We need a steering servo for our 1/10 scale cars, fitted in new cars and sold as the spare with its horn and ball. We'll take 100,000 a year, built under contract, for at most $6 each at the factory gate. The maker does small geared drives. Their finest gear hob is module 0.3, and they can't place moulded seats better than within a 0.12 mm zone.

The case drops into a 41 x 20.5 mm chassis opening, with a notch 7 wide and 1.5 deep at one end for the lead (soft bits can bend past). Four M3 screws with washers sit on 48.8 x 10 mm. You have 30 mm below the mounting face and 21 above. The output axis is 10.2 mm off centre, toward the lead. The steering link takes a 4.5 mm ball, 21.5 mm from the axis and 9.4 above the mounting face, and we want a plain 2.5 mm hole 3 mm further in. People fit their own horns, so use the usual 25-tooth, 5.8 mm spline and M3 centre screw. The receiver has three 0.64 mm square pins at 2.54 pitch, 80 mm away. It gives 4.8 to 6 V and a pulse every 20 ms; 1 to 2 ms should give 45 degrees each way.

On 6 V I need 0.6 N m at stall, 0.2 N m held, 328 degrees/s unloaded, and 90 degrees each way from pointing over the lead end. Keep it under 60 g, with no more than 2 degrees of rock at the horn when it's off. A jammed wheel mustn't burn it out. Track grit must stay out of the gears, but it needn't be waterproof. The car has its own spring for kerb knocks. Shops should be able to change gears with a screwdriver and no press.

The designer's answer:

The link sets the loads. At stall 0.6 N m over 21.5 mm is 28 N at the ball, and the held 0.2 N m is 9 N. The opening leaves a case about 20 mm wide, so I have to get this torque through gears less than 18 mm across.

**Torque through a 20 mm case**

The price points to an ordinary brushed motor; a brushless one would need a three-phase drive. A 17 mm can, 17 mm long, fits upright beside a position sensor. It gives 3.7 mN m at stall on 6 V and 1 A, and runs at 14,000 rpm. For 328 degrees/s I need a ratio of 14,000 x 6 / 328 = 256.

Three equal stages would be 6.35:1 each. With ten-tooth pinions at module 0.3, the wheels would have a 19 mm pitch diameter, and the gear room is under 18 mm wide. Nine teeth would just fit, but would leave the last pinion a 0.33 mm wall round a 1.5 mm pin, under more than 70 N on a tooth. So I use four stages: 9:47, 10:50, 10:35 and 15:42. At 90% a stage the output is 0.0037 x 256 x 0.656 = 0.62 N m.

The centre distances are 8.4, 9.0, 9.0 and 11.4 mm. In a row they add up to 37.8 mm before the end gears' radii, too long for the case. I fold the train: the first and third gears share a centre pin at x = 1.2, and the second runs on a pin at x = 10.2. The output is at x = -10.2, as the mounting asks.

The tooth force grows toward the output. There it is 0.6 N m / 8.4 mm = 71 N over 3.3 mm of shared face. In acetal, bending alone would be about 71 / (3.3 x 0.4 x 0.4) = 134 MPa, roughly twice what it bears, so the output gear is 42CrMo4. It meets a case-hardened 16MnCr5 pinion; I estimate 1050 MPa on their flanks at stall, still to be tested. The second pinion and third wheel are 42CrMo4, cut from bar already tempered. The second wheel is brass, which cuts easily, and is driven by a free-cutting steel pinion. The first wheel sees under 3 N and can be acetal, moulded over its pinion. The motor pinion is brass.

At 100,000 a year the pinions and metal wheels are turned and hobbed. The output gear also carries a spline, a stop lug and a flatted pocket, which would need several cutting operations. I have it metal injection moulded in one piece, then tapped, tempered and ground only on its bearing seats.

**Gears that come off by hand**

Both pins are 1.5 mm hardened rollers, pressed into the middle case and steadied by sockets in the lid. The gears run loose on them with 0.03 mm play. The second pin stands almost over the motor shaft, so a hood over the motor pinion carries it. The second wheel is a bell that covers this hood. I set the motor 0.6 mm inboard of that pin and cut the hood back to a 7.45 mm radius round the centre pin. The first wheel, 7.23 mm in radius, then lifts straight past it.

Two 6 x 10 x 3 ball bearings carry the output, one in the lid and one between a boss on the deck and the gear's underside. A plain hole in the lid would be cheaper, but it would add rock as it wore and let grit in; the upper bearing's rubber seals close the shaft opening. Only the outer rings are pressed, on the bench. The inner rings slide on, so the lid and gear come apart without a press.

The link's height helps here. The ball hangs below the horn, at z = 36.6, within the upper bearing's width of 34.2 to 37.2. With bearing centres 8.1 mm apart, the 28 N link load puts 28 x 9.0 / 8.1 = 31 N on the upper bearing.

The case is three mouldings in glass-filled PBT: a lid with the ears, a middle case with the gear deck, and a bottom cover. Four 2 x 30 mm thread-forming screws go up through the cover and middle case and reach 7 mm into the lid. Lips overlap at both seams. Two dowels on the deck locate the lid; the second is flatted and only stops it turning.

**Play and position**

A seat in a 0.12 mm zone can be 0.06 mm too close to its mate. That takes 2 x 0.06 x tan 20° = 0.044 mm of backlash. I thin the cut wheels' teeth by 0.06 and the moulded ones by 0.08. At the horn this adds up to 0.8 degrees, over half of it from the last mesh.

A potentiometer under the output measures the horn's own angle, so gear play stays out of the reading. A magnetic sensor would do the same, but the potentiometer is the cheap choice. Its 220 degree track covers the travel. An acetal insert in the output gear nips its shaft between two springy jaws, which allow for end play and offset.

The controller stops at 90 degrees each way. Five degrees further on, a lug on the output gear meets ribs in the lid. The lug points the same way as the horn, so it sweeps the side away from the third wheel, whose height it shares. At stall the rib takes about 0.6 N m / 6.25 mm = 96 N.

A jam would turn 6 W into heat in the motor. The controller cuts the current to 0.33 A after 3 s. With a 6 ohm winding that is 0.33² x 6 = 0.65 W, and it still leaves about a third of stall torque, the 0.2 N m to be held.

**Horn, board and lead**

The horn is glass-filled nylon on the 25-tooth spline, with a nickel-plated steel ball stud screwed into its tip. The board lies under the motor and is soldered to its tags. The tags stand 1.5 mm to one side, so the motor fits one way round. Three wires run in a loop to the potentiometer, long enough for motor and board to lie beside the case while its screw is tightened.

The lead leaves through a rubber grommet, trapped between the middle case and cover. An inner flange of 8.0 x 5.6 mm behind a 5.2 x 3.0 notch takes a pull on the lead.

Assembly starts with the pins in the middle case. The potentiometer goes in from below, then the motor with board and grommet, held by two M1.6 screws from above. First gear, second gear, output gear and third gear drop on in that order. The lid, bottom cover, four screws and horn follow. For a gear change, the horn and case screws come off, the lid lifts, and the gears come off in reverse.

**Against the brief**

- Opening: met. The case is 40.7 x 20.2 mm at its widest. The grommet's outer flange, 6.1 wide and 1.0 thick, passes the notch, and its soft sleeve bends.
- Heights: met, 27.2 mm below the mounting face and 18.9 above, to the stud's tip.
- Mounting pattern, output position, spline, ball and plug: met as given. The plain 2.5 mm hole: met. Draft narrows it by 0.1 mm from bottom to top, so a core 0.15 mm thinner would leave 2.45 to 2.35 mm, and a 2.5 mm pin would need it drilled out. The hole is 2.60 mm at the bottom and 2.50 at the top, which leaves 0.45 mm of wall to the stud's thread. The stud's flange partly covers it, so only one position can be used at a time.
- Lead: met, about 100 mm from case to plug tip.
- Stall torque: 0.62 N m by calculation at 6 V, to be tested. At 89% a stage, not the guessed 90%, it would be 0.59, a miss, so the motor needs more torque. The brass second wheel's flanks go about a fifth over first yield at stall, by estimate. That stays open: the wheel and the first pinion must be cut from 42CrMo4, which costs more.
- Held torque: 0.2 N m, to be tested for heat.
- Speed: 328 degrees/s by calculation at 6 V, but from the bare motor's 14,000 rpm. Drag in the gears and seals will take it below, a miss. The motor must also run faster, and then be tested.
- Travel: met by the mechanism, 90 degrees each way with stops at 95. At the brief's rate that takes pulses of 0.5 to 2.5 ms, which the controller's program must accept. The 45 degree response to pulses, at 4.8 and 6 V, is to be tested with the controller's program.
- Mass: 50 to 60 g, an estimate to be weighed. At 60 the metal gears would need lightening.
- Rock: about 1.5 degrees with pin and bearing play, an estimate to be tested. Seats 0.06 mm too far apart would add 0.5 and reach the limit of 2, so the gears' bores must fit their pins more closely.
- Jammed wheel: missed. Protection rests on the controller alone, whose cut is still to be tested; there is no fuse. If the controller fails, the motor could go on taking 6 W and start a fire, so before release it must get a thermal fuse on its can that cuts the supply. Its place has to be worked out, and its rating, which must lie above the can's heat in hard driving; it also adds to the price. The model still lacks this fuse.
- Grit: to be tested. The seams have lips but no gaskets, so fine dust may pass; if it reaches the gears, the lid's seam needs a gasket.
- Kerb knocks: left to the car's spring. The servo has no slip clutch.
- Gear change with a screwdriver: met for the four gears that lift off. The spares are sold already joined to their pinions, and the output gear with its lower bearing and insert. Missed for the motor pinion, which is pressed on its shaft. Shops get it as a set, with motor, board, lead and potentiometer already joined, which screws in; it costs more than a pinion and needs its centre trimmed before sale. Whether that will do is still to be asked of the buyer.
- Module 0.3 hob and 0.12 mm zone: met; no gear is finer, and the backlash allows for the zone.
- Price: not costed, so the $6 isn't shown; the maker must quote, thermal fuse included. The brushed motor, potentiometer, moulded case and moulded output gear serve it.

design.py (build123d, millimetres) builds the pieces and their assembly, and ends with product, the parts list, where each made piece names the folder of its shop programs. Its other words: bodies: what moves as one, the first standing still; joins: how the copies of a body hold; joints: a tree, each at 0 in the pose drawn; stops: copies that meet at the end of a range; couples: gears, screws, belts and cables; cables: drawn only; order: each copy with the way it comes from, and how far; show: about six seconds of the product at work; stands: false if it is held, hung or bolted down; mounted: what a wall, door or bench holds; part_of: the larger machine; in_place: wound, tied or threaded where it sits; yearly: how many are made in a year; spec: the ratings, loads, sizes and flows of such a product; drives: what moves each axis; tools: tool points with their payload; tolerances: datums, sizes and fits that matter, by piece. Part 1 of 2:

FILE: design.py
"""Standard-size steering servo for a 1/10 scale RC car."""
from functools import cache
from math import acos, cos, pi, radians, sin, tan

from build123d import *


# Case. Heights count from its underside.
CASE_L, CASE_W, CORNER_R = 40.7, 20.2, 1.2  # at the lower seam
LID_L, LID_W = 40.4, 19.9
LOW_SEAM, TOP_SEAM, SEAM_BREAK = 3.0, 24.8, 0.12
DRAFT = 0.6
WALL, LID_WALL, RIB, INNER_R = 1.2, 1.0, 0.9, 0.4
LIP, LIP_PLAY = 0.8, 0.1  # lips at both seams
DOWEL_X, DOWEL_Y, DOWEL_D, DOWEL_H, DOWEL_BOSS_R = -3.25, 8.0, 1.4, 1.8, 1.55  # two dowels set the lid to the deck
DOWEL_HOLE, DOWEL_RIB_R = 1.6, 0.2  # four ribs centre each dowel in its hole, and crush where the mouldings scatter
SCREW_X, SCREW_Y, SCREW_D, SCREW_L = 18.1, 7.8, 2.0, 30
SCREW_HOLE, SCREW_PILOT, POST_R = 2.2, 1.7, 2.2
NOTCH, NOTCH_H, FOOT_BEVEL = 4.5, 1.8, (1.4, 0.4)
GATE_D, GATE_PIP, GATE_DEPTH = 3.2, 1.2, 0.3

# Lid
SHOULDER_Z, LEDGE_Z, ROOF_Z = 34.2, 36.3, 37.0
ROOF_W, ROOF_BLEND, EDGE_R = 18.4, 0.6, 0.25
ROOF_FOOT, ROOF_TOP, LEDGE_TOP = (-19.5, 18.2), (-18.4, 16.2), (-17.3, 2.4)  # from x, to x
PANEL_X, PANEL_R, PANEL_BOSS_R, PANEL_MARK_R, GROOVE_W, GROOVE_DEPTH = 1.7, 0.8, 2.1, 1.3, 0.7, 0.4
LABEL_X, LABEL_L, LABEL_W, LABEL_DEPTH, DIMPLE_X = 9.1, 11.6, 16.6, 0.2, 7.1
COLLAR_D, COLLAR_TOP_D, COLLAR_Z = 12.6, 10.8, 38.2
STEP_Z, CEILING_Z, VAULT_W = 33.0, 35.6, 16.4
VAULT_FOOT, VAULT_TOP = (-18.4, 17.4), (-17.6, 15.8)
SOCKET_Z, SOCKET_TOP, SOCKET_D, SOCKET_SLOT, SOCKET_BOSS_D = 33.75, 35.9, 1.52, 1.64, 3.6

# Ears: standard servo mounting, four M3 screws on 48.8 x 10
EAR_Z, EAR_T, EAR_SPAN, EAR_W, EAR_R = 27.2, 2.3, 54.5, 17.8, 1.2
HOLE_X, HOLE_Y, HOLE_D, SLOT_W = 24.4, 5.0, 4.5, 2.7
EAR_RIB_W, EAR_RIB_H, EAR_RIB_END = 1.6, 1.5, 25.2
EJECTOR_X, EJECTOR_D, EJECTOR_DEPTH = 22.8, 3.0, 0.1

# Gear train as (module, teeth, profile shift), 256:1
MOTOR_PINION, FIRST_WHEEL = (0.3, 9, 0.4), (0.3, 47, -0.4)  # the finest hob is module 0.3, not 0.25
FIRST_PINION, SECOND_WHEEL = (0.3, 10, 0.4), (0.3, 50, -0.4)
SECOND_PINION, THIRD_WHEEL = (0.4, 10, 0.4), (0.4, 35, -0.4)
THIRD_PINION, OUTPUT_WHEEL = (0.4, 15, 0.4), (0.4, 42, -0.4)
# The backlash comes off the wheels' teeth, more of it where they are moulded: 0.8 degrees at the horn
PRESSURE_ANGLE, CUT_BACKLASH, MOULDED_BACKLASH = 20, 0.06, 0.08
OUTPUT_X = -10.2
CENTRE_X = OUTPUT_X + OUTPUT_WHEEL[0] * (OUTPUT_WHEEL[1] + THIRD_PINION[1]) / 2
SECOND_X = CENTRE_X + SECOND_WHEEL[0] * (SECOND_WHEEL[1] + FIRST_PINION[1]) / 2
MOTOR_X = CENTRE_X + FIRST_WHEEL[0] * (FIRST_WHEEL[1] + MOTOR_PINION[1]) / 2  # short of the second pin, so that the first wheel lifts past the hood
PIN_D, PIN_BORE, CENTRE_PIN_Z, CENTRE_PIN_L, SECOND_PIN_Z, SECOND_PIN_L = 1.5, 1.53, 21.7, 13.8, 25.9, 9.8
# Each stack of gears floats 0.2 to 0.25 on its pin; at either end of that, metal gears stay 0.3 clear of what they overlap
PINION_Z, PINION_H = 23.0, 1.9
FIRST_Z, FIRST_FACE, FIRST_H, FIRST_GROOVE_D, FIRST_GROOVE_W = 23.45, 1.2, 3.7, 3.0, 0.4
SECOND_Z, SECOND_FACE = 25.15, 1.5
BELL_D, BELL_BORE, BELL_ROOM, BELL_H = 9.0, 7.0, 3.3, 5.4
SECOND_PINION_FACE, SECOND_PINION_H, SECOND_BORE = 3.05, 5.45, 3.0
THIRD_Z, THIRD_PINION_FACE, THIRD_FACE, THIRD_H = 27.2, 3.9, 2.4, 6.4
THIRD_BORE, LEAD_IN, BORE_LEAD_IN = 4.5, 0.3, 0.1
# Interference on the diameter
SECOND_PRESS, THIRD_PRESS, BEARING_PRESS = 0.035, 0.03, 0.006  # a wheel on its turned and on its ground spigot, and a bearing in steel
KNURL, KNURL_RIDGES, KNURL_LAND = 0.03, 6, 0.06  # only the ridges on the motor's shaft grip its thin pinion, whose rim stays under 250 MPa
PIN_PRESS, CRUSH = 0.014, 0.08  # a pin in the deck, and acetal or a crush rib
CRUSH_RIB_R, SEAT_PLAY = 0.4, 0.08  # the lid's bearing seat grips by crush ribs

# Deck of the middle case
DECK_Z, DECK_T, THRUST_Z = 23.1, 1.4, 23.4
HOOD_D, HOOD_BORE, HOOD_ROOF, HOOD_Z, FIRST_ROOM_R = 6.4, 4.0, 25.2, 28.1, 7.45
OUTPUT_BOSS_D, OUTPUT_BOSS_Z = 7.0, 28.9
CRADLE_H, CRADLE_END, BOARD_RIB_X = 9.0, 3.0, -4.5

# Output gear, its bearings and its stop
OUTPUT_Z, OUTPUT_FACE, HUB_D = 26.1, 4.4, 7.0
BEARING_BORE, BEARING_D, BEARING_W, TOP_BEARING_Z = 6, 10, 3, 34.2  # MR106-2RS, above and below
JOURNAL_PLAY, BOSS_PLAY = 0.01, 0.02  # only the outer rings are pressed: the inner rings slide on by hand
END_PLAY, RELIEF = 0.15, 0.2
HUB_H = TOP_BEARING_Z - END_PLAY - OUTPUT_Z
SPLINE_TEETH, SPLINE_D, SPLINE_ROOT, SPLINE_LAND = 25, 5.8, 5.2, 0.16  # the 25T servo spline
SPLINE_L, SPLINE_PLAY, OUTPUT_H = 3.5, 0.02, 16.0
HORN_THREAD, HORN_THREAD_L, HORN_TAP_DRILL = 3, 6.0, 2.5
INSERT_D, INSERT_FLAT, INSERT_H = 5.0, 1.9, 4.0
JAW_L, JAW_ROOM, JAW_NIP, JAW_SLIT = 3.0, 0.15, 0.04, 1.5
LUG_W, LUG_R, LUG_H, STOP_T, STOP_Z = 2.0, 7.3, 3.0, 2.4, 31.0
TRAVEL, OVERTRAVEL = 90, 5  # the controller's limit each way from the middle, and from there to the stop

# Motor, potentiometer and board
MOTOR_Z, MOTOR_D, MOTOR_L, MOTOR_CAP, MOTOR_SHAFT = 21.2, 17, 17, 2.0, 1.5
MOTOR_BOSS_D, MOTOR_BOSS_H, MOTOR_PLATE = 4.6, 1.4, 1.5
MOTOR_SCREW_Y, MOTOR_THREAD, MOTOR_SCREW_L = 5.25, 1.6, 3  # the screws end inside the front plate, 0.5 short of the armature
MOTOR_TAG_X, MOTOR_TAG_Y = 1.5, 5.6  # the tags stand to one side, so the board takes the motor one way round
MOTOR_SEAT_D = MOTOR_BOSS_D + 0.02
POT_W, POT_H, POT_KEY, POT_BUSH_D, POT_BUSH_H = 10, 4.6, 2.0, 4.0, 2.6
POT_SHAFT, POT_SHAFT_L, POT_FLAT, POT_FLAT_L = 3.0, 9.3, 0.8, 3.0
POT_SCREW_X, POT_SCREW_L, POT_NIP, POT_PITCH, POT_TAG_Y, POT_TAG_L = 6.9, 4, 0.1, 2.5, 4.2, 2.0
POT_Z = DECK_Z - DECK_T
BOARD_L, BOARD_W, BOARD_T, BOARD_CUT, BOARD_NOTCH = 35, 15.5, 1.0, 3.2, (2.5, 5.2)
BOARD_Z = MOTOR_Z - MOTOR_L - BOARD_T
LEAD_PAD_X, LEAD_PAD_PITCH, POT_PAD_Y, WIRE_HOLE, TAG_HOLE, BOSS_HOLE = -7.6, 2.2, 6.0, 0.8, 1.7, 5.0
LOOP_Y, LOOP_Z, LOOP_R = -5.4, 9.7, 2.6  # the service loop in the potentiometer's wires: its far bend, its lower run, its bends' radius

# Horn, with heights from the underside of its hub
HORN_ANGLE = -11  # from the middle of its travel
HORN_H, HORN_HUB_D, HORN_TIP_D, HORN_EDGE_R = 7.1, 10.2, 7.7, 0.7
REACH, SPARE_REACH, SPARE_D, SPARE_BOSS_D = 21.5, 18.5, 2.5, 6.4
ARM_ROOT_Z, ARM_TIP_Z, TIP_BOSS_Z = 1.5, 4.0, 2.2
HORN_RIM, HORN_RIB, CROSS_RIB_X, WINDOW_END = 1.7, 1.7, 10.9, 15.4
HORN_BORE, HORN_WEB, HORN_HOLE, HORN_PARTING, HORN_STEP = 6.4, 1.0, 3.2, 6.1, 0.08
HORN_Z = OUTPUT_Z + OUTPUT_H - SPLINE_L
STUD_THREAD, STUD_PITCH, STUD_SHANK, STUD_RUN_OUT = 2.5, 0.45, 5.3, 0.9
FLANGE_D, FLANGE_T, STUD_NECK_D, BALL_D, BALL_DROP = 5.2, 0.9, 2.5, 4.5, 4.2
STUD_END, STUD_FILLET, STUD_KEY, STUD_KEY_DEPTH, STUD_DRILL_DEPTH = 6.5, 0.6, 1.5, 1.8, 2.4

# Lead, grommet and plug
CORE_D, LEAD_Z = 1.2, 4.5
GROMMET_NOTCH, GROMMET_FLANGE, GROMMET_FLANGE_T = (5.2, 3.0), (6.1, 3.7), 1.0
GROMMET_ANCHOR, GROMMET_ANCHOR_T = (8.0, 5.6), 1.3  # the inner flange takes a pull on the lead
GROMMET_SQUEEZE = 0.3  # the cover squeezes the neck's rubber by 15%, which grips the lead
SLEEVE_ROOT, SLEEVE_TIP, SLEEVE_L = (5.5, 3.1), (5.1, 2.8), 3.9
PLUG_L, PLUG_W, PLUG_T, PLUG_GRIP, PLUG_PITCH, PLUG_CELL = 14, 8.0, 2.7, 5.2, 2.54, 1.7  # JR servo plug
PLUG_AT, PLUG_HEADING, PLUG_ROLL = (2.9, -44.6, 4.2), -40, 10
# The lead's middle from the grommet to the plug: x, y, z, and its twist from flat
LEAD_WAY = [(-30.5, -0.4, 4.5, 15), (-36, -1.1, 4.4, 40), (-41, -2.3, 4.3, 75), (-44, -5.5, 4.3, 90), (-44, -9.5, 4.3, 90),
            (-41.5, -13.5, 4.3, 90), (-36.5, -18, 4.3, 90), (-30, -21.8, 4.3, 85), (-23.5, -25, 4.3, 90), (-18.5, -28.8, 4.3, 95),
            (-13, -33, 4.3, 95), (-6.5, -37.5, 4.2, 100)]

BASE = (Align.CENTER, Align.CENTER, Align.MIN)
HANG = (Align.CENTER, Align.CENTER, Align.MAX)
SCREWS = [(x * SCREW_X, y * SCREW_Y) for x in (-1, 1) for y in (-1, 1)]
DOWELS = [(DOWEL_X, y * DOWEL_Y) for y in (-1, 1)]


def level(z):
    return Plane.XY.offset(z)


def lean(height, angle=DRAFT):
    """What a drafted wall gains over its height."""
    return height * tan(radians(angle))


def tip_d(gear):
    module, count, shift = gear
    return module * (count + 2 + 2 * shift)


@cache
def teeth(gear, backlash=0.0):
    """The outline of an involute gear, with a tooth on +x."""
    module, count, shift = gear
    alpha = radians(PRESSURE_ANGLE)
    pitch_r, tip_r = module * count / 2, tip_d(gear) / 2
    base_r, root_r = pitch_r * cos(alpha), tip_r - 2.25 * module
    thickness = module * (pi / 2 + 2 * shift * tan(alpha)) - backlash

    def flank(r, side):
        roll = acos(min(base_r / r, 1))
        angle = thickness / (2 * pitch_r) + tan(alpha) - alpha - tan(roll) + roll
        return r * cos(angle), side * r * sin(angle)

    start_r = max(base_r, root_r - 0.1 * module)
    radii = [start_r + (tip_r - start_r) * k / 4 for k in range(5)]
    with BuildSketch() as tooth:
        with BuildLine():
            for side in (-1, 1):
                Spline([flank(r, side) for r in radii])
                Line(flank(start_r, side), (0, 0))
            ThreePointArc(flank(tip_r, -1), (tip_r, 0), flank(tip_r, 1))
        make_face()
        Circle(root_r - 0.3 * module, mode=Mode.SUBTRACT)
    with BuildSketch() as outline:
        Circle(root_r)
        with PolarLocations(0, count):
            add(tooth.sketch)
    return outline.sketch


def spline_outline(play=0.0):
    """The 25 straight-flanked teeth between output shaft and horn."""
    tip_r, root_r, pitch = (SPLINE_D + play) / 2, (SPLINE_ROOT + play) / 2, 2 * pi / SPLINE_TEETH
    tip, root = SPLINE_LAND / SPLINE_D, pitch / 2 - SPLINE_LAND / SPLINE_ROOT
    corners = [(root_r, -root), (tip_r, -tip), (tip_r, tip), (root_r, root)]
    with BuildSketch() as outline:
        Polygon(*[(r * cos(k * pitch + a), r * sin(k * pitch + a)) for k in range(SPLINE_TEETH) for r, a in corners], align=None)
    return outline.sketch


def flatted(d, flat):
    """A circle with one flat, that far from its centre toward +y."""
    with BuildSketch() as section:
        Circle(d / 2)
        with Locations((0, flat)):
            Rectangle(d, d, align=(Align.CENTER, Align.MIN), mode=Mode.SUBTRACT)
    return section.sketch


def pot_outline(grow=0.0):
    """The potentiometer's square body, with the cut corner that keys it."""
    with BuildSketch() as outline:
        Rectangle(POT_W + 2 * grow, POT_W + 2 * grow)
        chamfer(outline.vertices().sort_by(Axis((0, 0, 0), (1, 1, 0)))[0], POT_KEY)
    return outline.sketch


def pinion_bore(d, height):
    """A pinion's bore, with a lead-in at both ends."""
    with BuildPart() as bore:
        Cylinder(d / 2, height, align=BASE)
        with Locations(Plane.XY, Plane((0, 0, height), z_dir=(0, 0, -1))):
            Cone(d / 2 + BORE_LEAD_IN, d / 2, BORE_LEAD_IN, align=BASE)
    return bore.part


def make_bottom_cover():
    room_l, room_w = CASE_L - 2 * (WALL + LIP_PLAY + LIP), CASE_W - 2 * (WALL + LIP_PLAY + LIP)
    with BuildPart() as cover:
        with BuildSketch():
            RectangleRounded(CASE_L, CASE_W, CORNER_R)
        extrude(amount=LOW_SEAM)
        chamfer(cover.edges().group_by(Axis.Z)[-1], SEAM_BREAK)
        chamfer(cover.edges().group_by(Axis.Z)[0], *FOOT_BEVEL[::-1], reference=cover.faces().sort_by(Axis.Z)[0])
        with BuildSketch():  # notches for the screw heads
            with GridLocations(CASE_L, CASE_W, 2, 2):
                RectangleRounded(2 * NOTCH, 2 * NOTCH, 1.0)
        extrude(amount=NOTCH_H, mode=Mode.SUBTRACT)
        with BuildSketch(level(WALL)):  # room for the board's parts
            Rectangle(room_l, room_w)
            with GridLocations(CASE_L, CASE_W, 2, 2):
                RectangleRounded(2 * (NOTCH + RIB), 2 * (NOTCH + RIB), 1.0 + RIB, mode=Mode.SUBTRACT)
        extrude(amount=LOW_SEAM, mode=Mode.SUBTRACT)
        with BuildSketch(level(LOW_SEAM)):  # locating lip
            Rectangle(room_l + 2 * LIP, room_w + 2 * LIP)
            Rectangle(room_l, room_w, mode=Mode.SUBTRACT)
            with GridLocations(CASE_L, CASE_W, 2, 2):
                Rectangle(2 * (NOTCH + 0.3), 2 * (NOTCH + 0.3), mode=Mode.SUBTRACT)
        extrude(amount=LIP)
        chamfer([e for e in cover.edges().group_by(Axis.Z)[-1] if abs(e.center().X) > room_l / 2 + 0.7 or abs(e.center().Y) > room_w / 2 + 0.7], LEAD_IN)
        with Locations((-CASE_L / 2 + WALL, 0, WALL)):  # pocket for the grommet's inner flange
            Box(2, GROMMET_ANCHOR[0] + 0.4, LOW_SEAM, align=(Align.MIN, Align.CENTER, Align.MIN), mode=Mode.SUBTRACT)
        with Locations((BOARD_RIB_X, 0, WALL)):  # pads under the board
            with GridLocations(0, room_w - 1, 1, 2):
                Box(WALL, 1, BOARD_Z - WALL - 0.1, align=BASE)
        with Locations(*SCREWS):
            Cylinder(SCREW_HOLE / 2 + 0.1, LOW_SEAM, align=BASE, mode=Mode.SUBTRACT)
        with BuildSketch():  # gate dimple
            Circle(GATE_D / 2)
            Circle(GATE_PIP / 2, mode=Mode.SUBTRACT)
        extrude(amount=GATE_DEPTH, mode=Mode.SUBTRACT)
    return cover.part


def pinion_room():
    """The room under the hood, from the motor's face up."""
    with BuildPart() as room:
        Cone(HOOD_BORE / 2 + lean(HOOD_ROOF - MOTOR_Z, 3.2), HOOD_BORE / 2, HOOD_ROOF - MOTOR_Z, align=BASE)
    return room.part


def make_middle_case():
    height, room_h = TOP_SEAM - LOW_SEAM, POT_Z - LOW_SEAM
    lip_l, lip_w = LID_L - 2 * (LID_WALL + LIP_PLAY), LID_W - 2 * (LID_WALL + LIP_PLAY)
    with BuildPart() as case:
        with BuildSketch(level(LOW_SEAM)):
            RectangleRounded(CASE_L, CASE_W, CORNER_R)
        extrude(amount=height, taper=DRAFT)
        chamfer(case.edges().group_by(Axis.Z)[0] + case.edges().group_by(Axis.Z)[-1], SEAM_BREAK)
        with BuildPart(mode=Mode.SUBTRACT) as room:  # room under the deck
            with BuildSketch(level(LOW_SEAM)):
                Rectangle(CASE_L - 2 * WALL, CASE_W - 2 * WALL)
            extrude(amount=room_h, taper=DRAFT)
            fillet(room.edges().group_by(Axis.Z)[-1], INNER_R)
            with Locations(*[(x, y, LOW_SEAM) for x, y in SCREWS]):  # screw posts
                Cone(POST_R, POST_R + lean(room_h), room_h, align=BASE, mode=Mode.SUBTRACT)
            with BuildSketch(level(BOARD_Z + BOARD_T + 0.05)):  # ribs over the board
                with Locations((BOARD_RIB_X, 0)):
                    with GridLocations(0, CASE_W - WALL, 1, 2):
                        Rectangle(RIB, 4.6)
            extrude(amount=room_h, taper=-DRAFT, mode=Mode.SUBTRACT)
            with BuildPart(mode=Mode.SUBTRACT):  # cradle round the motor
                cradle_r = MOTOR_D / 2 + 0.12
                with Locations((MOTOR_X, 0, POT_Z)):
                    Cone(cradle_r + RIB, cradle_r + RIB + lean(CRADLE_H), CRADLE_H, align=HANG)
                    Cone(cradle_r + lean(CRADLE_H), cradle_r, CRADLE_H, align=HANG, mode=Mode.SUBTRACT)
                split(bisect_by=Plane((MOTOR_X - CRADLE_END, 0, POT_Z), z_dir=(-1, 0, lean(1))))
        with BuildSketch(level(DECK_Z)):  # the deck lies below the seam
            Rectangle(lip_l - 2 * LIP, lip_w - 2 * LIP)
            with Locations(*SCREWS):
                Circle(POST_R, mode=Mode.SUBTRACT)
            with Locations(*DOWELS):
                Circle(DOWEL_BOSS_R, mode=Mode.SUBTRACT)
        extrude(amount=TOP_SEAM - DECK_Z, mode=Mode.SUBTRACT)
        with BuildSketch(level(TOP_SEAM)):  # locating lip
            Rectangle(lip_l, lip_w)
            Rectangle(lip_l - 2 * LIP, lip_w - 2 * LIP, mode=Mode.SUBTRACT)
            with Locations(*SCREWS):
                Rectangle(2 * POST_R + 0.4, 2 * POST_R + 0.4, mode=Mode.SUBTRACT)
            with Locations(*DOWELS):
                Rectangle(2 * DOWEL_BOSS_R + 0.6, 2 * DOWEL_BOSS_R, mode=Mode.SUBTRACT)
        extrude(amount=LIP)
        chamfer([e for e in case.edges().group_by(Axis.Z)[-1] if abs(e.center().X) > lip_l / 2 - 0.1 or abs(e.center().Y) > lip_w / 2 - 0.1], LEAD_IN)
        with BuildPart() as dowels:  # the second is flatted, and only clocks the lid
            with Locations(*[(x, y, TOP_SEAM) for x, y in DOWELS]):
                Cylinder(DOWEL_D / 2, DOWEL_H, align=BASE)
            chamfer(dowels.edges().group_by(Axis.Z)[-1], LEAD_IN)
            with Locations((*DOWELS[1], TOP_SEAM)):
                with GridLocations(0, 2 * DOWEL_D - 0.4, 1, 2):
                    Box(DOWEL_D, DOWEL_D, DOWEL_H, align=BASE, mode=Mode.SUBTRACT)
        with Locations(*[(x, y, LOW_SEAM) for x, y in SCREWS]):
            Cone(SCREW_HOLE / 2 + lean(height), SCREW_HOLE / 2, height, align=BASE, mode=Mode.SUBTRACT)
        with Locations((-CASE_L / 2, 0, LOW_SEAM)):  # notch for the grommet
            Box(4 * WALL, *GROMMET_NOTCH, align=BASE, mode=Mode.SUBTRACT)

        # Motor seat, and the hood over its pinion that carries the second pin
        with BuildSketch(level(MOTOR_Z)):
            with Locations((MOTOR_X, 0)):
                Circle(MOTOR_BOSS_D / 2 + WALL)
                SlotCenterToCenter(2 * MOTOR_SCREW_Y, 3.8, rotation=90)
        extrude(amount=POT_Z - MOTOR_Z)
        hood_h = HOOD_Z - DECK_Z
        with BuildPart():
            with Locations((SECOND_X, 0, DECK_Z)):
                Cone(HOOD_D / 2, HOOD_D / 2 - lean(hood_h), hood_h, align=BASE)
            with Locations((CENTRE_X, 0, DECK_Z)):
                Cone(FIRST_ROOM_R, FIRST_ROOM_R + lean(hood_h), hood_h, align=BASE, mode=Mode.SUBTRACT)
        with Locations((MOTOR_X, 0, MOTOR_Z)):
            Cylinder(MOTOR_SEAT_D / 2, MOTOR_BOSS_H + 0.1, align=BASE, mode=Mode.SUBTRACT)
            Cone(MOTOR_BOSS_D / 2 + LEAD_IN, MOTOR_BOSS_D / 2, LEAD_IN, align=BASE, mode=Mode.SUBTRACT)
            add(pinion_room(), mode=Mode.SUBTRACT)
            with GridLocations(0, 2 * MOTOR_SCREW_Y, 1, 2):
                Cylinder(MOTOR_THREAD / 2 + 0.15, DECK_Z - MOTOR_Z, align=BASE, mode=Mode.SUBTRACT)

        # Boss for the centre pin, and both pins' seats
        with Locations((CENTRE_X, 0, MOTOR_Z)):
            Cylinder(SOCKET_BOSS_D / 2, THRUST_Z - MOTOR_Z, align=BASE)
        for x, mouth, floor in (CENTRE_X, THRUST_Z, CENTRE_PIN_Z), (SECOND_X, HOOD_Z, SECOND_PIN_Z):
            with Locations((x, 0, mouth)):
                Cylinder((PIN_D - PIN_PRESS) / 2, mouth - floor, align=HANG, mode=Mode.SUBTRACT)
                Cone((PIN_D - PIN_PRESS) / 2, PIN_D / 2 + BORE_LEAD_IN, BORE_LEAD_IN, align=HANG, mode=Mode.SUBTRACT)

        # Boss for the lower bearing, with the potentiometer's pocket under it
        with Locations((OUTPUT_X, 0, DECK_Z)):
            Cone(OUTPUT_BOSS_D / 2, OUTPUT_BOSS_D / 2 - lean(OUTPUT_Z - DECK_Z), OUTPUT_Z - DECK_Z, align=BASE)
            Box(RIB, lip_w - LIP, TOP_SEAM - DECK_Z, align=BASE)
        with Locations((OUTPUT_X, 0, OUTPUT_Z)):
            Cylinder((BEARING_BORE - BOSS_PLAY) / 2, OUTPUT_BOSS_Z - OUTPUT_Z, align=BASE)
        chamfer(case.edges().group_by(Axis.Z)[-1], LEAD_IN)
        with BuildSketch(level(POT_Z)):
            with Locations((OUTPUT_X, 0)):
                add(pot_outline(0.05 + RIB))
                add(pot_outline(0.05), mode=Mode.SUBTRACT)
        extrude(amount=-2)
        with Locations((OUTPUT_X + POT_SCREW_X, 0, POT_Z - POT_H + POT_NIP)):  # short, so that the screw's head bears on the body
            Cone(1.75, 1.75 + lean(POT_H), POT_H - POT_NIP, align=BASE)
            Cone(SCREW_PILOT / 2, SCREW_PILOT / 2 - lean(POT_H + 0.2), POT_H + 0.2, align=BASE, mode=Mode.SUBTRACT)
        with Locations((OUTPUT_X, 0, POT_Z)):
            Cylinder(POT_BUSH_D / 2 + 0.04, POT_BUSH_H + 0.2, align=BASE, mode=Mode.SUBTRACT)
            Cone(POT_BUSH_D / 2 + LEAD_IN, POT_BUSH_D / 2, LEAD_IN, align=BASE, mode=Mode.SUBTRACT)
            Cone(POT_SHAFT / 2 + 0.2, POT_SHAFT / 2 + 0.2 - lean(POT_SHAFT_L), POT_SHAFT_L, align=BASE, mode=Mode.SUBTRACT)
    return case.part


def make_top_case():
    seat_r, seat_z, shaft_r = BEARING_D / 2, TOP_BEARING_Z + BEARING_W, BEARING_BORE / 2 + 0.2
    with BuildPart() as lid:
        with BuildSketch(level(EAR_Z), mode=Mode.PRIVATE) as outline:
            RectangleRounded(LID_L, LID_W, CORNER_R - 0.2)
        extrude(outline.sketch, LEDGE_Z - EAR_Z, taper=DRAFT)
        extrude(outline.sketch, TOP_SEAM - EAR_Z)
        chamfer(lid.edges().group_by(Axis.Z)[0], SEAM_BREAK)
        with BuildSketch(Plane.XZ):  # the ledges fall toward both ends
            for end, side in enumerate((-1, 1)):
                Polygon(*[(LEDGE_TOP[end], LEDGE_Z), (ROOF_FOOT[end], SHOULDER_Z), (side * LID_L, SHOULDER_Z), (side * LID_L, LEDGE_Z)][::side], align=None)
        extrude(amount=LID_W, both=True, mode=Mode.SUBTRACT)
        with BuildPart():  # roof with its sloped ends
            with BuildSketch(Plane.XZ) as roof:
                Polygon((ROOF_FOOT[0], SHOULDER_Z), (ROOF_FOOT[1], SHOULDER_Z), (ROOF_TOP[1], ROOF_Z), (ROOF_TOP[0], ROOF_Z), align=None)
                fillet(roof.vertices().group_by(Axis.Y)[-1], ROOF_BLEND)
            extrude(amount=ROOF_W / 2, both=True)
            with BuildSketch(level(ROOF_Z)):  # a groove parts the panel from the collar's field, and runs round the centre pin's boss
                with Locations((PANEL_X, 0)):
                    Rectangle(4 * PANEL_BOSS_R, LID_W)
                with Locations((PANEL_X - GROOVE_W, 0)):
                    RectangleRounded(LID_L, ROOF_W, PANEL_R, align=(Align.MAX, Align.CENTER), mode=Mode.SUBTRACT)
                with Locations((CENTRE_X, 0)):
                    Circle(PANEL_BOSS_R + GROOVE_W)
                    Circle(PANEL_BOSS_R, mode=Mode.SUBTRACT)
                with Locations((PANEL_X, 0)):
                    RectangleRounded(LID_L, ROOF_W, PANEL_R, align=(Align.MIN, Align.CENTER), mode=Mode.SUBTRACT)
            extrude(amount=-GROOVE_DEPTH, mode=Mode.SUBTRACT)
        with Locations((LABEL_X, 0, ROOF_Z)):
            Box(LABEL_L, LABEL_W, LABEL_DEPTH, align=HANG, mode=Mode.SUBTRACT)
        with Locations((CENTRE_X, 0, ROOF_Z)):
            Cylinder(PANEL_MARK_R, LABEL_DEPTH / 2, align=HANG, mode=Mode.SUBTRACT)
        with Locations((DIMPLE_X, 0, ROOF_Z - LABEL_DEPTH)):  # ringed dimple
            Cone(GATE_D / 2 - GATE_DEPTH, GATE_D / 2, GATE_DEPTH, align=HANG, mode=Mode.SUBTRACT)
            Cylinder(GATE_PIP / 2, GATE_DEPTH, align=HANG)
        with Locations((OUTPUT_X, 0, ROOF_Z)):
            Cone(COLLAR_D / 2, COLLAR_TOP_D / 2, COLLAR_Z - ROOF_Z, align=BASE)
        fillet(lid.edges().group_by(Axis.Z)[-1], EDGE_R)
        with BuildPart() as ears:
            with BuildSketch(level(EAR_Z)):
                RectangleRounded(EAR_SPAN, EAR_W, EAR_R)
                with GridLocations(2 * HOLE_X, 2 * HOLE_Y, 2, 2):
                    Circle(HOLE_D / 2, mode=Mode.SUBTRACT)
            extrude(amount=EAR_T)
            fillet(ears.edges().group_by(Axis.Z)[-1], EDGE_R)
            with BuildSketch(level(EAR_Z)):
                with GridLocations(EAR_SPAN, 2 * HOLE_Y, 2, 2):
                    Rectangle(EAR_SPAN - 2 * HOLE_X, SLOT_W)
            extrude(amount=EAR_T, mode=Mode.SUBTRACT)
        with Locations((-EJECTOR_X, 0, EAR_Z), (EJECTOR_X, 0, EAR_Z)):  # ejector marks
            Cylinder(EJECTOR_D / 2, EJECTOR_DEPTH, align=BASE, mode=Mode.SUBTRACT)
        with BuildSketch(Plane.XZ):  # a wedge rib on each ear
            with Locations((0, EAR_Z + EAR_T)):
                root_x = LID_L / 2 - 0.2
                Polygon((-EAR_RIB_END, 0), (EAR_RIB_END, 0), (root_x, EAR_RIB_H), (-root_x, EAR_RIB_H), align=None)
        extrude(amount=EAR_RIB_W / 2, both=True)

        with BuildPart(mode=Mode.SUBTRACT) as room:  # gear room
            with BuildSketch(level(TOP_SEAM)):
                Rectangle(LID_L - 2 * LID_WALL, LID_W - 2 * LID_WALL)
            extrude(amount=STEP_Z - TOP_SEAM, taper=DRAFT)
            with BuildSketch(Plane.XZ):
                Polygon((VAULT_FOOT[0], STEP_Z), (VAULT_FOOT[1], STEP_Z), (VAULT_TOP[1], CEILING_Z), (VAULT_TOP[0], CEILING_Z), align=None)
            extrude(amount=VAULT_W / 2, both=True)
            fillet(room.edges().group_by(Axis.Z)[-1], INNER_R)
            with Locations(*[(x, y, TOP_SEAM) for x, y in SCREWS]):  # screw bosses
                Cone(POST_R - 0.1, POST_R - 0.1 + lean(CEILING_Z - TOP_SEAM), CEILING_Z - TOP_SEAM, align=BASE, mode=Mode.SUBTRACT)
            with Locations(*[(x, y, TOP_SEAM) for x, y in DOWELS]):  # dowel bosses
                Cone(DOWEL_BOSS_R, DOWEL_BOSS_R + lean(CEILING_Z - TOP_SEAM), CEILING_Z - TOP_SEAM, align=BASE, mode=Mode.SUBTRACT)
            with Locations((OUTPUT_X, 0, TOP_BEARING_Z)):  # ring round the bearing
                Cylinder(seat_r + LID_WALL + 0.2, 2, align=BASE, mode=Mode.SUBTRACT)
            with Locations((CENTRE_X, 0, SOCKET_Z), (SECOND_X, 0, SOCKET_Z)):
                Cylinder(SOCKET_BOSS_D / 2, 2, align=BASE, mode=Mode.SUBTRACT)
            with BuildSketch(level(CEILING_Z)):  # stops, which the output gear's lug meets face to face
                aside = (LUG_W + STOP_T) / 2 - lean(CEILING_Z - OUTPUT_Z - OUTPUT_FACE)
                for side in (-1, 1):
                    with Locations(Location((OUTPUT_X, 0), 180 + side * (TRAVEL + OVERTRAVEL)) * Pos(seat_r + 0.2, side * aside)):
                        Rectangle(seat_r, STOP_T, align=(Align.MIN, Align.CENTER))
            extrude(amount=STOP_Z - CEILING_Z, taper=DRAFT, mode=Mode.SUBTRACT)
        with BuildSketch(Plane.XZ):  # bearing seat, relieved over the inner ring
            with Locations((OUTPUT_X, 0)):
                Polygon((0, TOP_BEARING_Z), (seat_r + 0.15, TOP_BEARING_Z), (seat_r - 0.5, TOP_BEARING_Z + 1.5), (seat_r - 0.5, seat_z + RELIEF),
                        (shaft_r, seat_z + RELIEF), (shaft_r, COLLAR_Z), (0, COLLAR_Z), align=None)
        revolve(axis=Axis((OUTPUT_X, 0, 0), (0, 0, 1)), mode=Mode.SUBTRACT)
        with BuildSketch(Plane((OUTPUT_X, 0, TOP_BEARING_Z))):
            Circle(seat_r + SEAT_PLAY / 2)
            with PolarLocations(seat_r - CRUSH / 2 + CRUSH_RIB_R, 8):
                Circle(CRUSH_RIB_R, mode=Mode.SUBTRACT)
        extrude(amount=BEARING_W, mode=Mode.SUBTRACT)
        with BuildSketch(level(SOCKET_Z)):  # pin sockets; the second is a slot, which takes up the scatter in their distance
            with Locations((CENTRE_X, 0)):
                Circle(SOCKET_D / 2)
            with Locations((SECOND_X, 0)):
                SlotOverall(SOCKET_SLOT, SOCKET_D)
        extrude(amount=SOCKET_TOP - SOCKET_Z, mode=Mode.SUBTRACT)
        with Locations((CENTRE_X, 0, SOCKET_Z), (SECOND_X, 0, SOCKET_Z)):
            Cone(SOCKET_D / 2 + 0.2, SOCKET_D / 2 - 0.1, 0.3, align=BASE, mode=Mode.SUBTRACT)
        with BuildSketch(level(TOP_SEAM)):  # dowel holes, cored on up their bosses
            with Locations(*DOWELS):
                Circle(DOWEL_HOLE / 2)
                with PolarLocations(DOWEL_D / 2 + DOWEL_RIB_R, 4):
                    Circle(DOWEL_RIB_R, mode=Mode.SUBTRACT)
        extrude(amount=DOWEL_H + 0.2, mode=Mode.SUBTRACT)
        with Locations(*[(x, y, TOP_SEAM) for x, y in DOWELS]):
            Cone(DOWEL_D / 2 - 0.05, DOWEL_D / 2 - 0.05 - lean(STEP_Z - TOP_SEAM), STEP_Z - TOP_SEAM, align=BASE, mode=Mode.SUBTRACT)
        with Locations(*[(x, y, TOP_SEAM) for x, y in SCREWS]):  # pilot holes
            depth = STEP_Z - TOP_SEAM
            Cone(SCREW_PILOT / 2, SCREW_PILOT / 2 - lean(depth), depth, align=BASE, mode=Mode.SUBTRACT)
            Cone(SCREW_HOLE / 2, SCREW_PILOT / 2 - 0.05, 0.5, align=BASE, mode=Mode.SUBTRACT)
    return lid.part


def make_motor_pinion():
    with BuildPart() as pinion:
        extrude(teeth(MOTOR_PINION), PINION_H)
        add(pinion_bore(MOTOR_SHAFT, PINION_H), mode=Mode.SUBTRACT)
    return pinion.part


def make_first_pinion():
    with BuildPart() as pinion:
        extrude(teeth(FIRST_PINION), FIRST_H)
        with BuildSketch(level(FIRST_FACE / 2)):  # the wheel's plastic fills this groove, and can't slide
            Circle(tip_d(FIRST_PINION))
            Circle(FIRST_GROOVE_D / 2, mode=Mode.SUBTRACT)
        extrude(amount=FIRST_GROOVE_W / 2, both=True, mode=Mode.SUBTRACT)
        add(pinion_bore(PIN_BORE, FIRST_H), mode=Mode.SUBTRACT)
    return pinion.part


def make_first_wheel():
    with BuildPart() as wheel:
        extrude(teeth(FIRST_WHEEL, MOULDED_BACKLASH), FIRST_FACE)
        Cylinder(PIN_D / 2 + LEAD_IN, FIRST_FACE, align=BASE, mode=Mode.SUBTRACT)
        add(make_first_pinion(), mode=Mode.SUBTRACT)  # it is moulded over the pinion, whose teeth key it
    return wheel.part


def make_second_wheel():
    with BuildPart() as wheel:
        extrude(teeth(SECOND_WHEEL, CUT_BACKLASH), SECOND_FACE)
        Cylinder(BELL_D / 2, BELL_H, align=BASE)  # a bell that covers the hood
        chamfer(wheel.edges().group_by(Axis.Z)[-1], LEAD_IN)
        Cylinder(BELL_BORE / 2, BELL_ROOM, align=BASE, mode=Mode.SUBTRACT)
        Cylinder(SECOND_BORE / 2, BELL_H, align=BASE, mode=Mode.SUBTRACT)
        with Locations((0, 0, BELL_H)):
            Cone(SECOND_BORE / 2, SECOND_BORE / 2 + LEAD_IN / 2, LEAD_IN / 2, align=HANG, mode=Mode.SUBTRACT)
    return wheel.part


def make_second_pinion():
    with BuildPart() as pinion:
        extrude(teeth(SECOND_PINION), SECOND_PINION_FACE)
        Cylinder((SECOND_BORE + SECOND_PRESS) / 2, SECOND_PINION_H, align=BASE)  # spigot for the wheel; its end runs on the hood
        chamfer(pinion.edges().group_by(Axis.Z)[-1], LEAD_IN)
        add(pinion_bore(PIN_BORE, SECOND_PINION_H), mode=Mode.SUBTRACT)
    return pinion.part


def make_third_pinion():
    with BuildPart() as pinion:
        extrude(teeth(THIRD_PINION), THIRD_PINION_FACE)
        Cylinder((THIRD_BORE + THIRD_PRESS) / 2, THIRD_H, align=BASE)  # spigot for the wheel
        chamfer(pinion.edges().group_by(Axis.Z)[-1], LEAD_IN)
        add(pinion_bore(PIN_BORE, THIRD_H), mode=Mode.SUBTRACT)
    return pinion.part


def make_third_wheel():
    with BuildPart() as wheel:
        extrude(teeth(THIRD_WHEEL, CUT_BACKLASH), THIRD_FACE)
        Cylinder(THIRD_BORE / 2, THIRD_FACE, align=BASE, mode=Mode.SUBTRACT)
        Cone(THIRD_BORE / 2 + LEAD_IN, THIRD_BORE / 2, LEAD_IN, align=BASE, mode=Mode.SUBTRACT)
    return wheel.part


def make_output_gear(stock=0.0):
    """stock: what the moulded blank has left on its bearing seats and in its hole."""
    journal_r, journal_z, spline_z = (BEARING_BORE - JOURNAL_PLAY) / 2, HUB_H + END_PLAY + BEARING_W, OUTPUT_H - SPLINE_L - 0.2
    seat_r, insert_z = (BEARING_D - BEARING_PRESS) / 2, BEARING_W + RELIEF
    with BuildPart() as gear:
        extrude(teeth(OUTPUT_WHEEL, MOULDED_BACKLASH), OUTPUT_FACE)
        with BuildSketch(Plane.XZ):  # hub and journal
            Polygon((0, OUTPUT_FACE), (HUB_D / 2 + 0.1, OUTPUT_FACE), (HUB_D / 2, HUB_H), (journal_r + stock, HUB_H), (journal_r + 0.7 * stock, journal_z),
                    (SPLINE_D / 2 + 0.04, journal_z + LEAD_IN), (SPLINE_D / 2 + 0.02, spline_z), (0, spline_z), align=None)
        revolve(axis=Axis.Z)
        with BuildSketch(level(spline_z)):
            add(spline_outline())
        extrude(amount=OUTPUT_H - spline_z)
        with BuildSketch(level(OUTPUT_FACE)):  # stop lug
            Rectangle(LUG_R, LUG_W, align=(Align.MIN, Align.CENTER))
        extrude(amount=LUG_H, taper=DRAFT)
        with BuildSketch(Plane.XZ):  # seat for the lower bearing
            Polygon((0, 0), (seat_r + LEAD_IN, 0), (seat_r - stock, LEAD_IN + stock), (seat_r - stock, BEARING_W), (seat_r - 0.5, BEARING_W), (seat_r - 0.5, insert_z),
                    (0, insert_z), align=None)
        revolve(axis=Axis.Z, mode=Mode.SUBTRACT)
        with BuildSketch(level(insert_z)):  # one flat clocks the drive insert to the lug
            add(flatted(INSERT_D, INSERT_FLAT))
        extrude(amount=INSERT_H, mode=Mode.SUBTRACT)
        Cylinder(HORN_TAP_DRILL / 2 - stock, OUTPUT_H, align=BASE, mode=Mode.SUBTRACT)
        if not stock:
            with Locations((0, 0, OUTPUT_H)):
                Cylinder(HORN_THREAD / 2, HORN_THREAD_L, align=HANG, mode=Mode.SUBTRACT)
    return gear.part


def make_drive_insert():
    """Only its head is pressed into the gear. Two springy jaws nip the potentiometer's shaft, which slides in with about 10 N."""
    with BuildPart() as insert:
        with BuildSketch():
            add(flatted(INSERT_D - 2 * JAW_ROOM, INSERT_FLAT - JAW_ROOM))
            with Locations((0, POT_FLAT - JAW_NIP)):
                Rectangle(INSERT_D, JAW_SLIT, align=(Align.CENTER, Align.MAX), mode=Mode.SUBTRACT)
            with Locations((0, JAW_NIP)):
                add(flatted(POT_SHAFT, 0), mode=Mode.SUBTRACT)
        extrude(amount=JAW_L)
        chamfer(insert.edges().group_by(Axis.Z)[0].sort_by_distance((0, 0, 0))[:2], 0.2)  # lead-in on both jaws
        with BuildSketch(level(JAW_L)):
            add(flatted(INSERT_D + CRUSH, INSERT_FLAT + CRUSH / 2))
        extrude(amount=INSERT_H - JAW_L)
        chamfer(insert.edges().group_by(Axis.Z)[-1], LEAD_IN)
    return insert.part


def horn_outline(inset=0.0):
    """Hub and tip, joined by their tangents."""
    hub_r, tip_r = HORN_HUB_D / 2 - inset, HORN_TIP_D / 2 - inset
    angle = acos((hub_r - tip_r) / REACH)
    hub, tip = Vector(hub_r * cos(angle), hub_r * sin(angle)), Vector(REACH + tip_r * cos(angle), tip_r * sin(angle))
    with BuildSketch() as outline:
        with BuildLine():
            ThreePointArc(hub, (-hub_r, 0), (hub.X, -hub.Y))
            Line((hub.X, -hub.Y), (tip.X, -tip.Y))
            ThreePointArc((tip.X, -tip.Y), (REACH + tip_r, 0), tip)
            Line(tip, hub)
        make_face()
    return outline.sketch


def make_horn(tapped=True):
    hub_r = HORN_HUB_D / 2 - HORN_STEP
    with BuildPart() as horn:
        with BuildSketch(level(HORN_PARTING)):
            add(horn_outline())
        extrude(amount=HORN_H - HORN_PARTING)
        fillet(horn.edges().group_by(Axis.Z)[-1], HORN_EDGE_R)
        with BuildSketch(level(HORN_PARTING)):  # a fine step runs round the parting line
            add(horn_outline(HORN_STEP))
        extrude(amount=-HORN_PARTING, taper=1)
        with BuildPart(mode=Mode.SUBTRACT):  # the arm's underside rises between the hub and the tip's bosses
            with BuildSketch(Plane.XZ):
                Polygon((0, 0), (2 * REACH, 0), (2 * REACH, ARM_TIP_Z), (REACH, ARM_TIP_Z), (0, ARM_ROOT_Z), align=None)
            extrude(amount=HORN_HUB_D, both=True)
            Cone(hub_r - lean(HORN_PARTING, 1), hub_r, HORN_PARTING, align=BASE, mode=Mode.SUBTRACT)
            for x, d in (REACH, HORN_TIP_D - 0.45), (SPARE_REACH, SPARE_BOSS_D):
                with Locations((x, 0, TIP_BOSS_Z)):
                    Cone(d / 2, d / 2 + lean(2, 1), 2, align=BASE, mode=Mode.SUBTRACT)
        with BuildSketch():  # four windows between rim and ribs
            add(horn_outline(HORN_RIM))
            Rectangle(2 * WINDOW_END, HORN_HUB_D, mode=Mode.INTERSECT)
            Circle(HORN_HUB_D / 2, mode=Mode.SUBTRACT)
            Rectangle(2 * REACH, HORN_RIB, mode=Mode.SUBTRACT)
            with Locations((CROSS_RIB_X, 0)):
                Rectangle(HORN_RIB, HORN_HUB_D, mode=Mode.SUBTRACT)
        extrude(amount=HORN_H + 1, taper=DRAFT, mode=Mode.SUBTRACT)
        extrude(spline_outline(SPLINE_PLAY), SPLINE_L, mode=Mode.SUBTRACT)  # 25T socket
        Cone(SPLINE_D / 2 + 0.2, SPLINE_ROOT / 2 - 0.1, 0.5, align=BASE, mode=Mode.SUBTRACT)
        Cylinder(HORN_HOLE / 2, HORN_H, align=BASE, mode=Mode.SUBTRACT)
        with Locations((0, 0, HORN_H)):
            Cylinder(HORN_BORE / 2, HORN_H - SPLINE_L - HORN_WEB, align=HANG, mode=Mode.SUBTRACT)
        with Locations((SPARE_REACH, 0, 0)):
            Cone(SPARE_D / 2 + lean(HORN_H), SPARE_D / 2, HORN_H, align=BASE, mode=Mode.SUBTRACT)  # full size at its narrow end
        with Locations((REACH, 0, TIP_BOSS_Z)):
            Cylinder(STUD_THREAD / 2 + 0.03, STUD_RUN_OUT, align=BASE, mode=Mode.SUBTRACT)
            if tapped:
                Cylinder(STUD_THREAD / 2, HORN_H, align=BASE, mode=Mode.SUBTRACT)
    return horn.part


def stud_profile():
    """Half of the ball stud's section: x is the radius, y the height from the flange's seat."""
    with BuildSketch() as profile:
        with Locations((0, -BALL_DROP)):
            Circle(BALL_D / 2)
        Polygon((0, -STUD_END), (STUD_NECK_D / 2, -STUD_END), (STUD_NECK_D / 2, -FLANGE_T - 0.3), (FLANGE_D / 2, -FLANGE_T), (FLANGE_D / 2, 0),
                (STUD_THREAD / 2, 0), (STUD_THREAD / 2, STUD_SHANK - LEAD_IN), (STUD_THREAD / 2 - LEAD_IN, STUD_SHANK), (0, STUD_SHANK), align=None)
        split(bisect_by=Plane.YZ)
        fillet([v for v in profile.vertices() if abs(v.X - STUD_NECK_D / 2) < 0.01 and -STUD_END + 0.1 < v.Y < -FLANGE_T], STUD_FILLET)
    return profile.sketch


def make_ball_stud():
    with BuildPart() as stud:
        with BuildSketch(Plane.XZ):
            add(stud_profile())
        revolve(axis=Axis.Z)
        with BuildSketch(level(-STUD_END)):  # socket for a 1.5 hexagon key
            RegularPolygon(STUD_KEY / 2, 6, major_radius=False)
        extrude(amount=STUD_KEY_DEPTH, mode=Mode.SUBTRACT)
        with Locations((0, 0, -STUD_END)):  # chip room under the socket
            Cylinder(STUD_KEY / 2, STUD_DRILL_DEPTH, align=BASE, mode=Mode.SUBTRACT)
        with Locations((0, 0, STUD_DRILL_DEPTH - STUD_END)):
            Cone(STUD_KEY / 2, 0, 0.3 * STUD_KEY, align=BASE, mode=Mode.SUBTRACT)
    return stud.part

def make_grommet():
    """Along x, from the outer face of the case."""
    with BuildPart() as grommet:
        with BuildSketch(Plane.YZ):
            Rectangle(*(size + GROMMET_SQUEEZE for size in GROMMET_NOTCH))
        extrude(amount=WALL + 0.05)
        with BuildSketch(Plane.YZ.offset(WALL + 0.05)):  # inner flange
            RectangleRounded(*GROMMET_ANCHOR, 0.4)
        extrude(amount=GROMMET_ANCHOR_T)
        with BuildSketch(Plane.YZ.offset(-GROMMET_FLANGE_T)):
            RectangleRounded(*GROMMET_FLANGE, 0.4)
        extrude(amount=GROMMET_FLANGE_T)
        with BuildSketch(Plane.YZ.offset(-GROMMET_FLANGE_T)):
            RectangleRounded(*SLEEVE_ROOT, 0.5)
        with BuildSketch(Plane.YZ.offset(-GROMMET_FLANGE_T - SLEEVE_L)):
            RectangleRounded(*SLEEVE_TIP, 0.5)
        loft()
        with BuildSketch(Plane.YZ):
            SlotCenterToCenter(2 * CORE_D, CORE_D)
        extrude(amount=2 * SLEEVE_L, both=True, mode=Mode.SUBTRACT)
    return grommet.part


LEAD_PADS = [(LEAD_PAD_X, k * LEAD_PAD_PITCH) for k in (-1, 0, 1)]
POT_PADS = [(OUTPUT_X + k * POT_PITCH, POT_PAD_Y) for k in (-1, 0, 1)]
MOTOR_PADS = [(MOTOR_X + MOTOR_TAG_X, k * MOTOR_TAG_Y) for k in (-1, 1)]


def make_board():
    with BuildPart() as board:
        with BuildSketch() as outline:
            Rectangle(BOARD_L, BOARD_W)
            chamfer(outline.vertices(), BOARD_CUT)
            with Locations((-BOARD_L / 2, 0)):  # the lead rises through this notch
                RectangleRounded(2 * BOARD_NOTCH[0], BOARD_NOTCH[1], 1.0, mode=Mode.SUBTRACT)
            for places, d in ([(MOTOR_X, 0)], BOSS_HOLE), (MOTOR_PADS, TAG_HOLE), (LEAD_PADS + POT_PADS, WIRE_HOLE):
                with Locations(*places):
                    Circle(d / 2, mode=Mode.SUBTRACT)
        extrude(amount=BOARD_T)
    return board.part


# Bought parts

def make_motor():
    with BuildPart() as motor:
        Cylinder(MOTOR_D / 2, MOTOR_L - MOTOR_CAP, align=HANG)
        fillet(motor.edges().group_by(Axis.Z)[-1], 0.8)
        Cylinder(MOTOR_D / 2 - 0.4, MOTOR_L, align=HANG)
        Cylinder(MOTOR_BOSS_D / 2, MOTOR_BOSS_H, align=BASE)
        with Locations((0, 0, -MOTOR_L)):
            Cylinder(MOTOR_BOSS_D / 2, MOTOR_BOSS_H, align=HANG)
        with Locations((MOTOR_TAG_X, 0, -MOTOR_L)):
            with GridLocations(0, 2 * MOTOR_TAG_Y, 1, 2):
                Box(1.44, 0.3, 2.0, align=HANG)  # solder tags
        with GridLocations(0, 2 * MOTOR_SCREW_Y, 1, 2):
            Cylinder(MOTOR_THREAD / 2, MOTOR_PLATE, align=HANG, mode=Mode.SUBTRACT)
        Cylinder(MOTOR_SHAFT / 2 + 0.02, 3 * MOTOR_L, mode=Mode.SUBTRACT)  # open behind: an anvil backs the shaft while the pinion is pressed on
        with Locations((0, 0, -MOTOR_PLATE)):  # room for the armature
            Cylinder(5.7, MOTOR_L - 4, align=HANG, mode=Mode.SUBTRACT)
    return motor.part


def make_motor_rotor():
    with BuildPart() as rotor:
        with Locations((0, 0, -MOTOR_L - 0.5)):
            Cylinder(MOTOR_SHAFT / 2, MOTOR_L + 0.5 + PINION_Z + PINION_H - MOTOR_Z, align=BASE)
        chamfer(rotor.edges().group_by(Axis.Z)[-1], 0.2)
        with BuildSketch(level(PINION_Z - MOTOR_Z)):  # straight knurl
            with PolarLocations(MOTOR_SHAFT / 2, KNURL_RIDGES):
                Rectangle(0.2, KNURL_LAND)
            Circle((MOTOR_SHAFT + KNURL) / 2, mode=Mode.INTERSECT)
        extrude(amount=PINION_H - 0.5)
        with Locations((0, 0, -MOTOR_PLATE - 0.1)):
            Cylinder(5.4, MOTOR_L - 4.2, align=HANG)
    return rotor.part


def make_potentiometer():
    with BuildPart() as body:
        with BuildSketch() as outline:
            add(pot_outline())
            fillet(outline.vertices(), 0.8)
        extrude(amount=-POT_H)
        Cylinder(POT_BUSH_D / 2, POT_BUSH_H, align=BASE)
        with Locations((0, POT_TAG_Y, -POT_H)):
            with GridLocations(POT_PITCH, 0, 3, 1):
                Box(1.0, 0.3, POT_TAG_L, align=HANG)
        with Locations((0, 0, -3)):
            Cylinder(POT_SHAFT / 2 + 0.02, 10, align=BASE, mode=Mode.SUBTRACT)
    return body.part


def make_potentiometer_shaft():
    with BuildPart() as shaft:
        with Locations((0, 0, -2.95)):
            Cylinder(POT_SHAFT / 2, POT_SHAFT_L + 2.95, align=BASE)
        chamfer(shaft.edges().group_by(Axis.Z)[-1], LEAD_IN)
        with Locations((0, POT_FLAT, POT_SHAFT_L)):
            Box(POT_SHAFT, POT_SHAFT, POT_FLAT_L, align=(Align.CENTER, Align.MIN, Align.MAX), mode=Mode.SUBTRACT)
    return shaft.part


def make_bearing_ring(outer):
    with BuildPart() as ring:
        with BuildSketch():
            Circle(BEARING_D / 2 if outer else BEARING_BORE / 2 + 0.5)
            Circle(BEARING_BORE / 2 + 0.55 if outer else BEARING_BORE / 2, mode=Mode.SUBTRACT)
        extrude(amount=BEARING_W)
        if outer:  # balls, cage and seals are drawn as part of the outer ring
            with Locations((0, 0, 0), (0, 0, BEARING_W)):
                Cylinder(BEARING_D / 2 - 0.55, 0.3, mode=Mode.SUBTRACT)
    return ring.part


def make_pin(d, length):
    with BuildPart() as pin:
        Cylinder(d / 2, length, align=BASE)
        chamfer(pin.edges().filter_by(GeomType.CIRCLE), 0.15)
    return pin.part


def make_screw(d, length, head_d, head_h, point=False, washer=None):
    """A cross-recessed pan head screw; washer is the diameter and thickness of a flange under the head."""
    with BuildPart() as screw:
        Cylinder(head_d / 2, head_h, align=BASE)
        fillet(screw.edges().group_by(Axis.Z)[-1], 0.5 * head_h)
        if washer:
            Cylinder(washer[0] / 2, washer[1], align=BASE)
        Cylinder(d / 2, length, align=HANG)
        chamfer(screw.edges().group_by(Axis.Z)[0], 0.3 * d if point else 0.12 * d)
        with BuildSketch(Plane.XZ, Plane.YZ):
            Polygon((-0.33 * head_d, head_h), (-0.1 * head_d, 0.2 * head_h), (0.1 * head_d, 0.2 * head_h), (0.33 * head_d, head_h), align=None)
        extrude(amount=0.075 * head_d, both=True, mode=Mode.SUBTRACT)
    return screw.part


def make_plug_housing():
    """Along x from the lead's end, with the latches on +y."""
    with BuildPart() as plug:
        with BuildSketch(Plane.YZ):
            Rectangle(PLUG_T, PLUG_W)
        extrude(amount=PLUG_GRIP)
        with BuildSketch(Plane.YZ) as nose:  # two bevelled corners key it
            Rectangle(PLUG_T, PLUG_W - 0.2)
            chamfer(nose.vertices().group_by(Axis.X)[0], 0.5)
        extrude(amount=PLUG_L)
        for k in (-1, 0, 1):
            with Locations((0, 0, k * PLUG_PITCH)):
                Box(PLUG_L - 0.8, PLUG_CELL, PLUG_CELL, align=(Align.MIN, Align.CENTER, Align.CENTER), mode=Mode.SUBTRACT)
                with Locations((7.6, PLUG_T / 2, 0)):  # window
                    Box(6.0, 1.4, PLUG_CELL, mode=Mode.SUBTRACT)
                with Locations((6.5, PLUG_T / 2 - 0.25, 0)):  # latch
                    Box(4.0, 0.5, 1.0)
                with Locations((8.1, PLUG_T / 2 - 0.5, 0)):
                    Box(0.8, 0.9, 1.0)
            with BuildSketch(Plane.YZ.offset(PLUG_L)):  # lead-in for a 0.64 square pin
                with Locations((0, k * PLUG_PITCH)):
                    Rectangle(1.6, 1.6)
            extrude(amount=-0.9, taper=20, mode=Mode.SUBTRACT)
    return plug.part


def make_plug_contact():
    along = (Align.MIN, Align.CENTER, Align.CENTER)
    with BuildPart() as contact:
        with Locations((8.5, 0, 0)):  # spring box
            Box(PLUG_L - 0.8 - 8.5, PLUG_CELL, PLUG_CELL, align=along)
            Box(PLUG_L, 0.7, 0.7, align=along, mode=Mode.SUBTRACT)
        with Locations((1.5, -PLUG_CELL / 2 + 0.15, 0)):
            Box(7.2, 0.3, 1.2, align=along)
        with BuildSketch(Plane.YZ.offset(1.5)):  # crimp barrel
            Circle(PLUG_CELL / 2 - 0.05)
            Circle(CORE_D / 2, mode=Mode.SUBTRACT)
        extrude(amount=3.5)
    return contact.part


def mesh(angle, gear, mate, toward):
    """The angle of a mate that lies in the direction toward from a gear turned by angle."""
    return toward + 180 + 180 / mate[1] - (angle - toward) * gear[1] / mate[1]


OUTPUT_ANGLE = 180 + HORN_ANGLE
THIRD_ANGLE = mesh(OUTPUT_ANGLE, OUTPUT_WHEEL, THIRD_PINION, 0)
SECOND_ANGLE = mesh(THIRD_ANGLE, THIRD_WHEEL, SECOND_PINION, 0)
FIRST_ANGLE = mesh(SECOND_ANGLE, SECOND_WHEEL, FIRST_PINION, 180)
MOTOR_ANGLE = mesh(FIRST_ANGLE, FIRST_WHEEL, MOTOR_PINION, 0)
OUTPUT = Location((OUTPUT_X, 0, 0), OUTPUT_ANGLE)
PLUG = Location(PLUG_AT, PLUG_HEADING) * Rot(PLUG_ROLL, 0, 0)
BALL_AT = (OUTPUT * Pos(REACH, 0, HORN_Z + TIP_BOSS_Z - BALL_DROP)).position

if __name__ == "__main__":
    case_screw, motor_screw = make_screw(SCREW_D, SCREW_L, 3.8, 1.66, point=True), make_screw(MOTOR_THREAD, MOTOR_SCREW_L, 3.2, 1.3)
    contact = make_plug_contact()
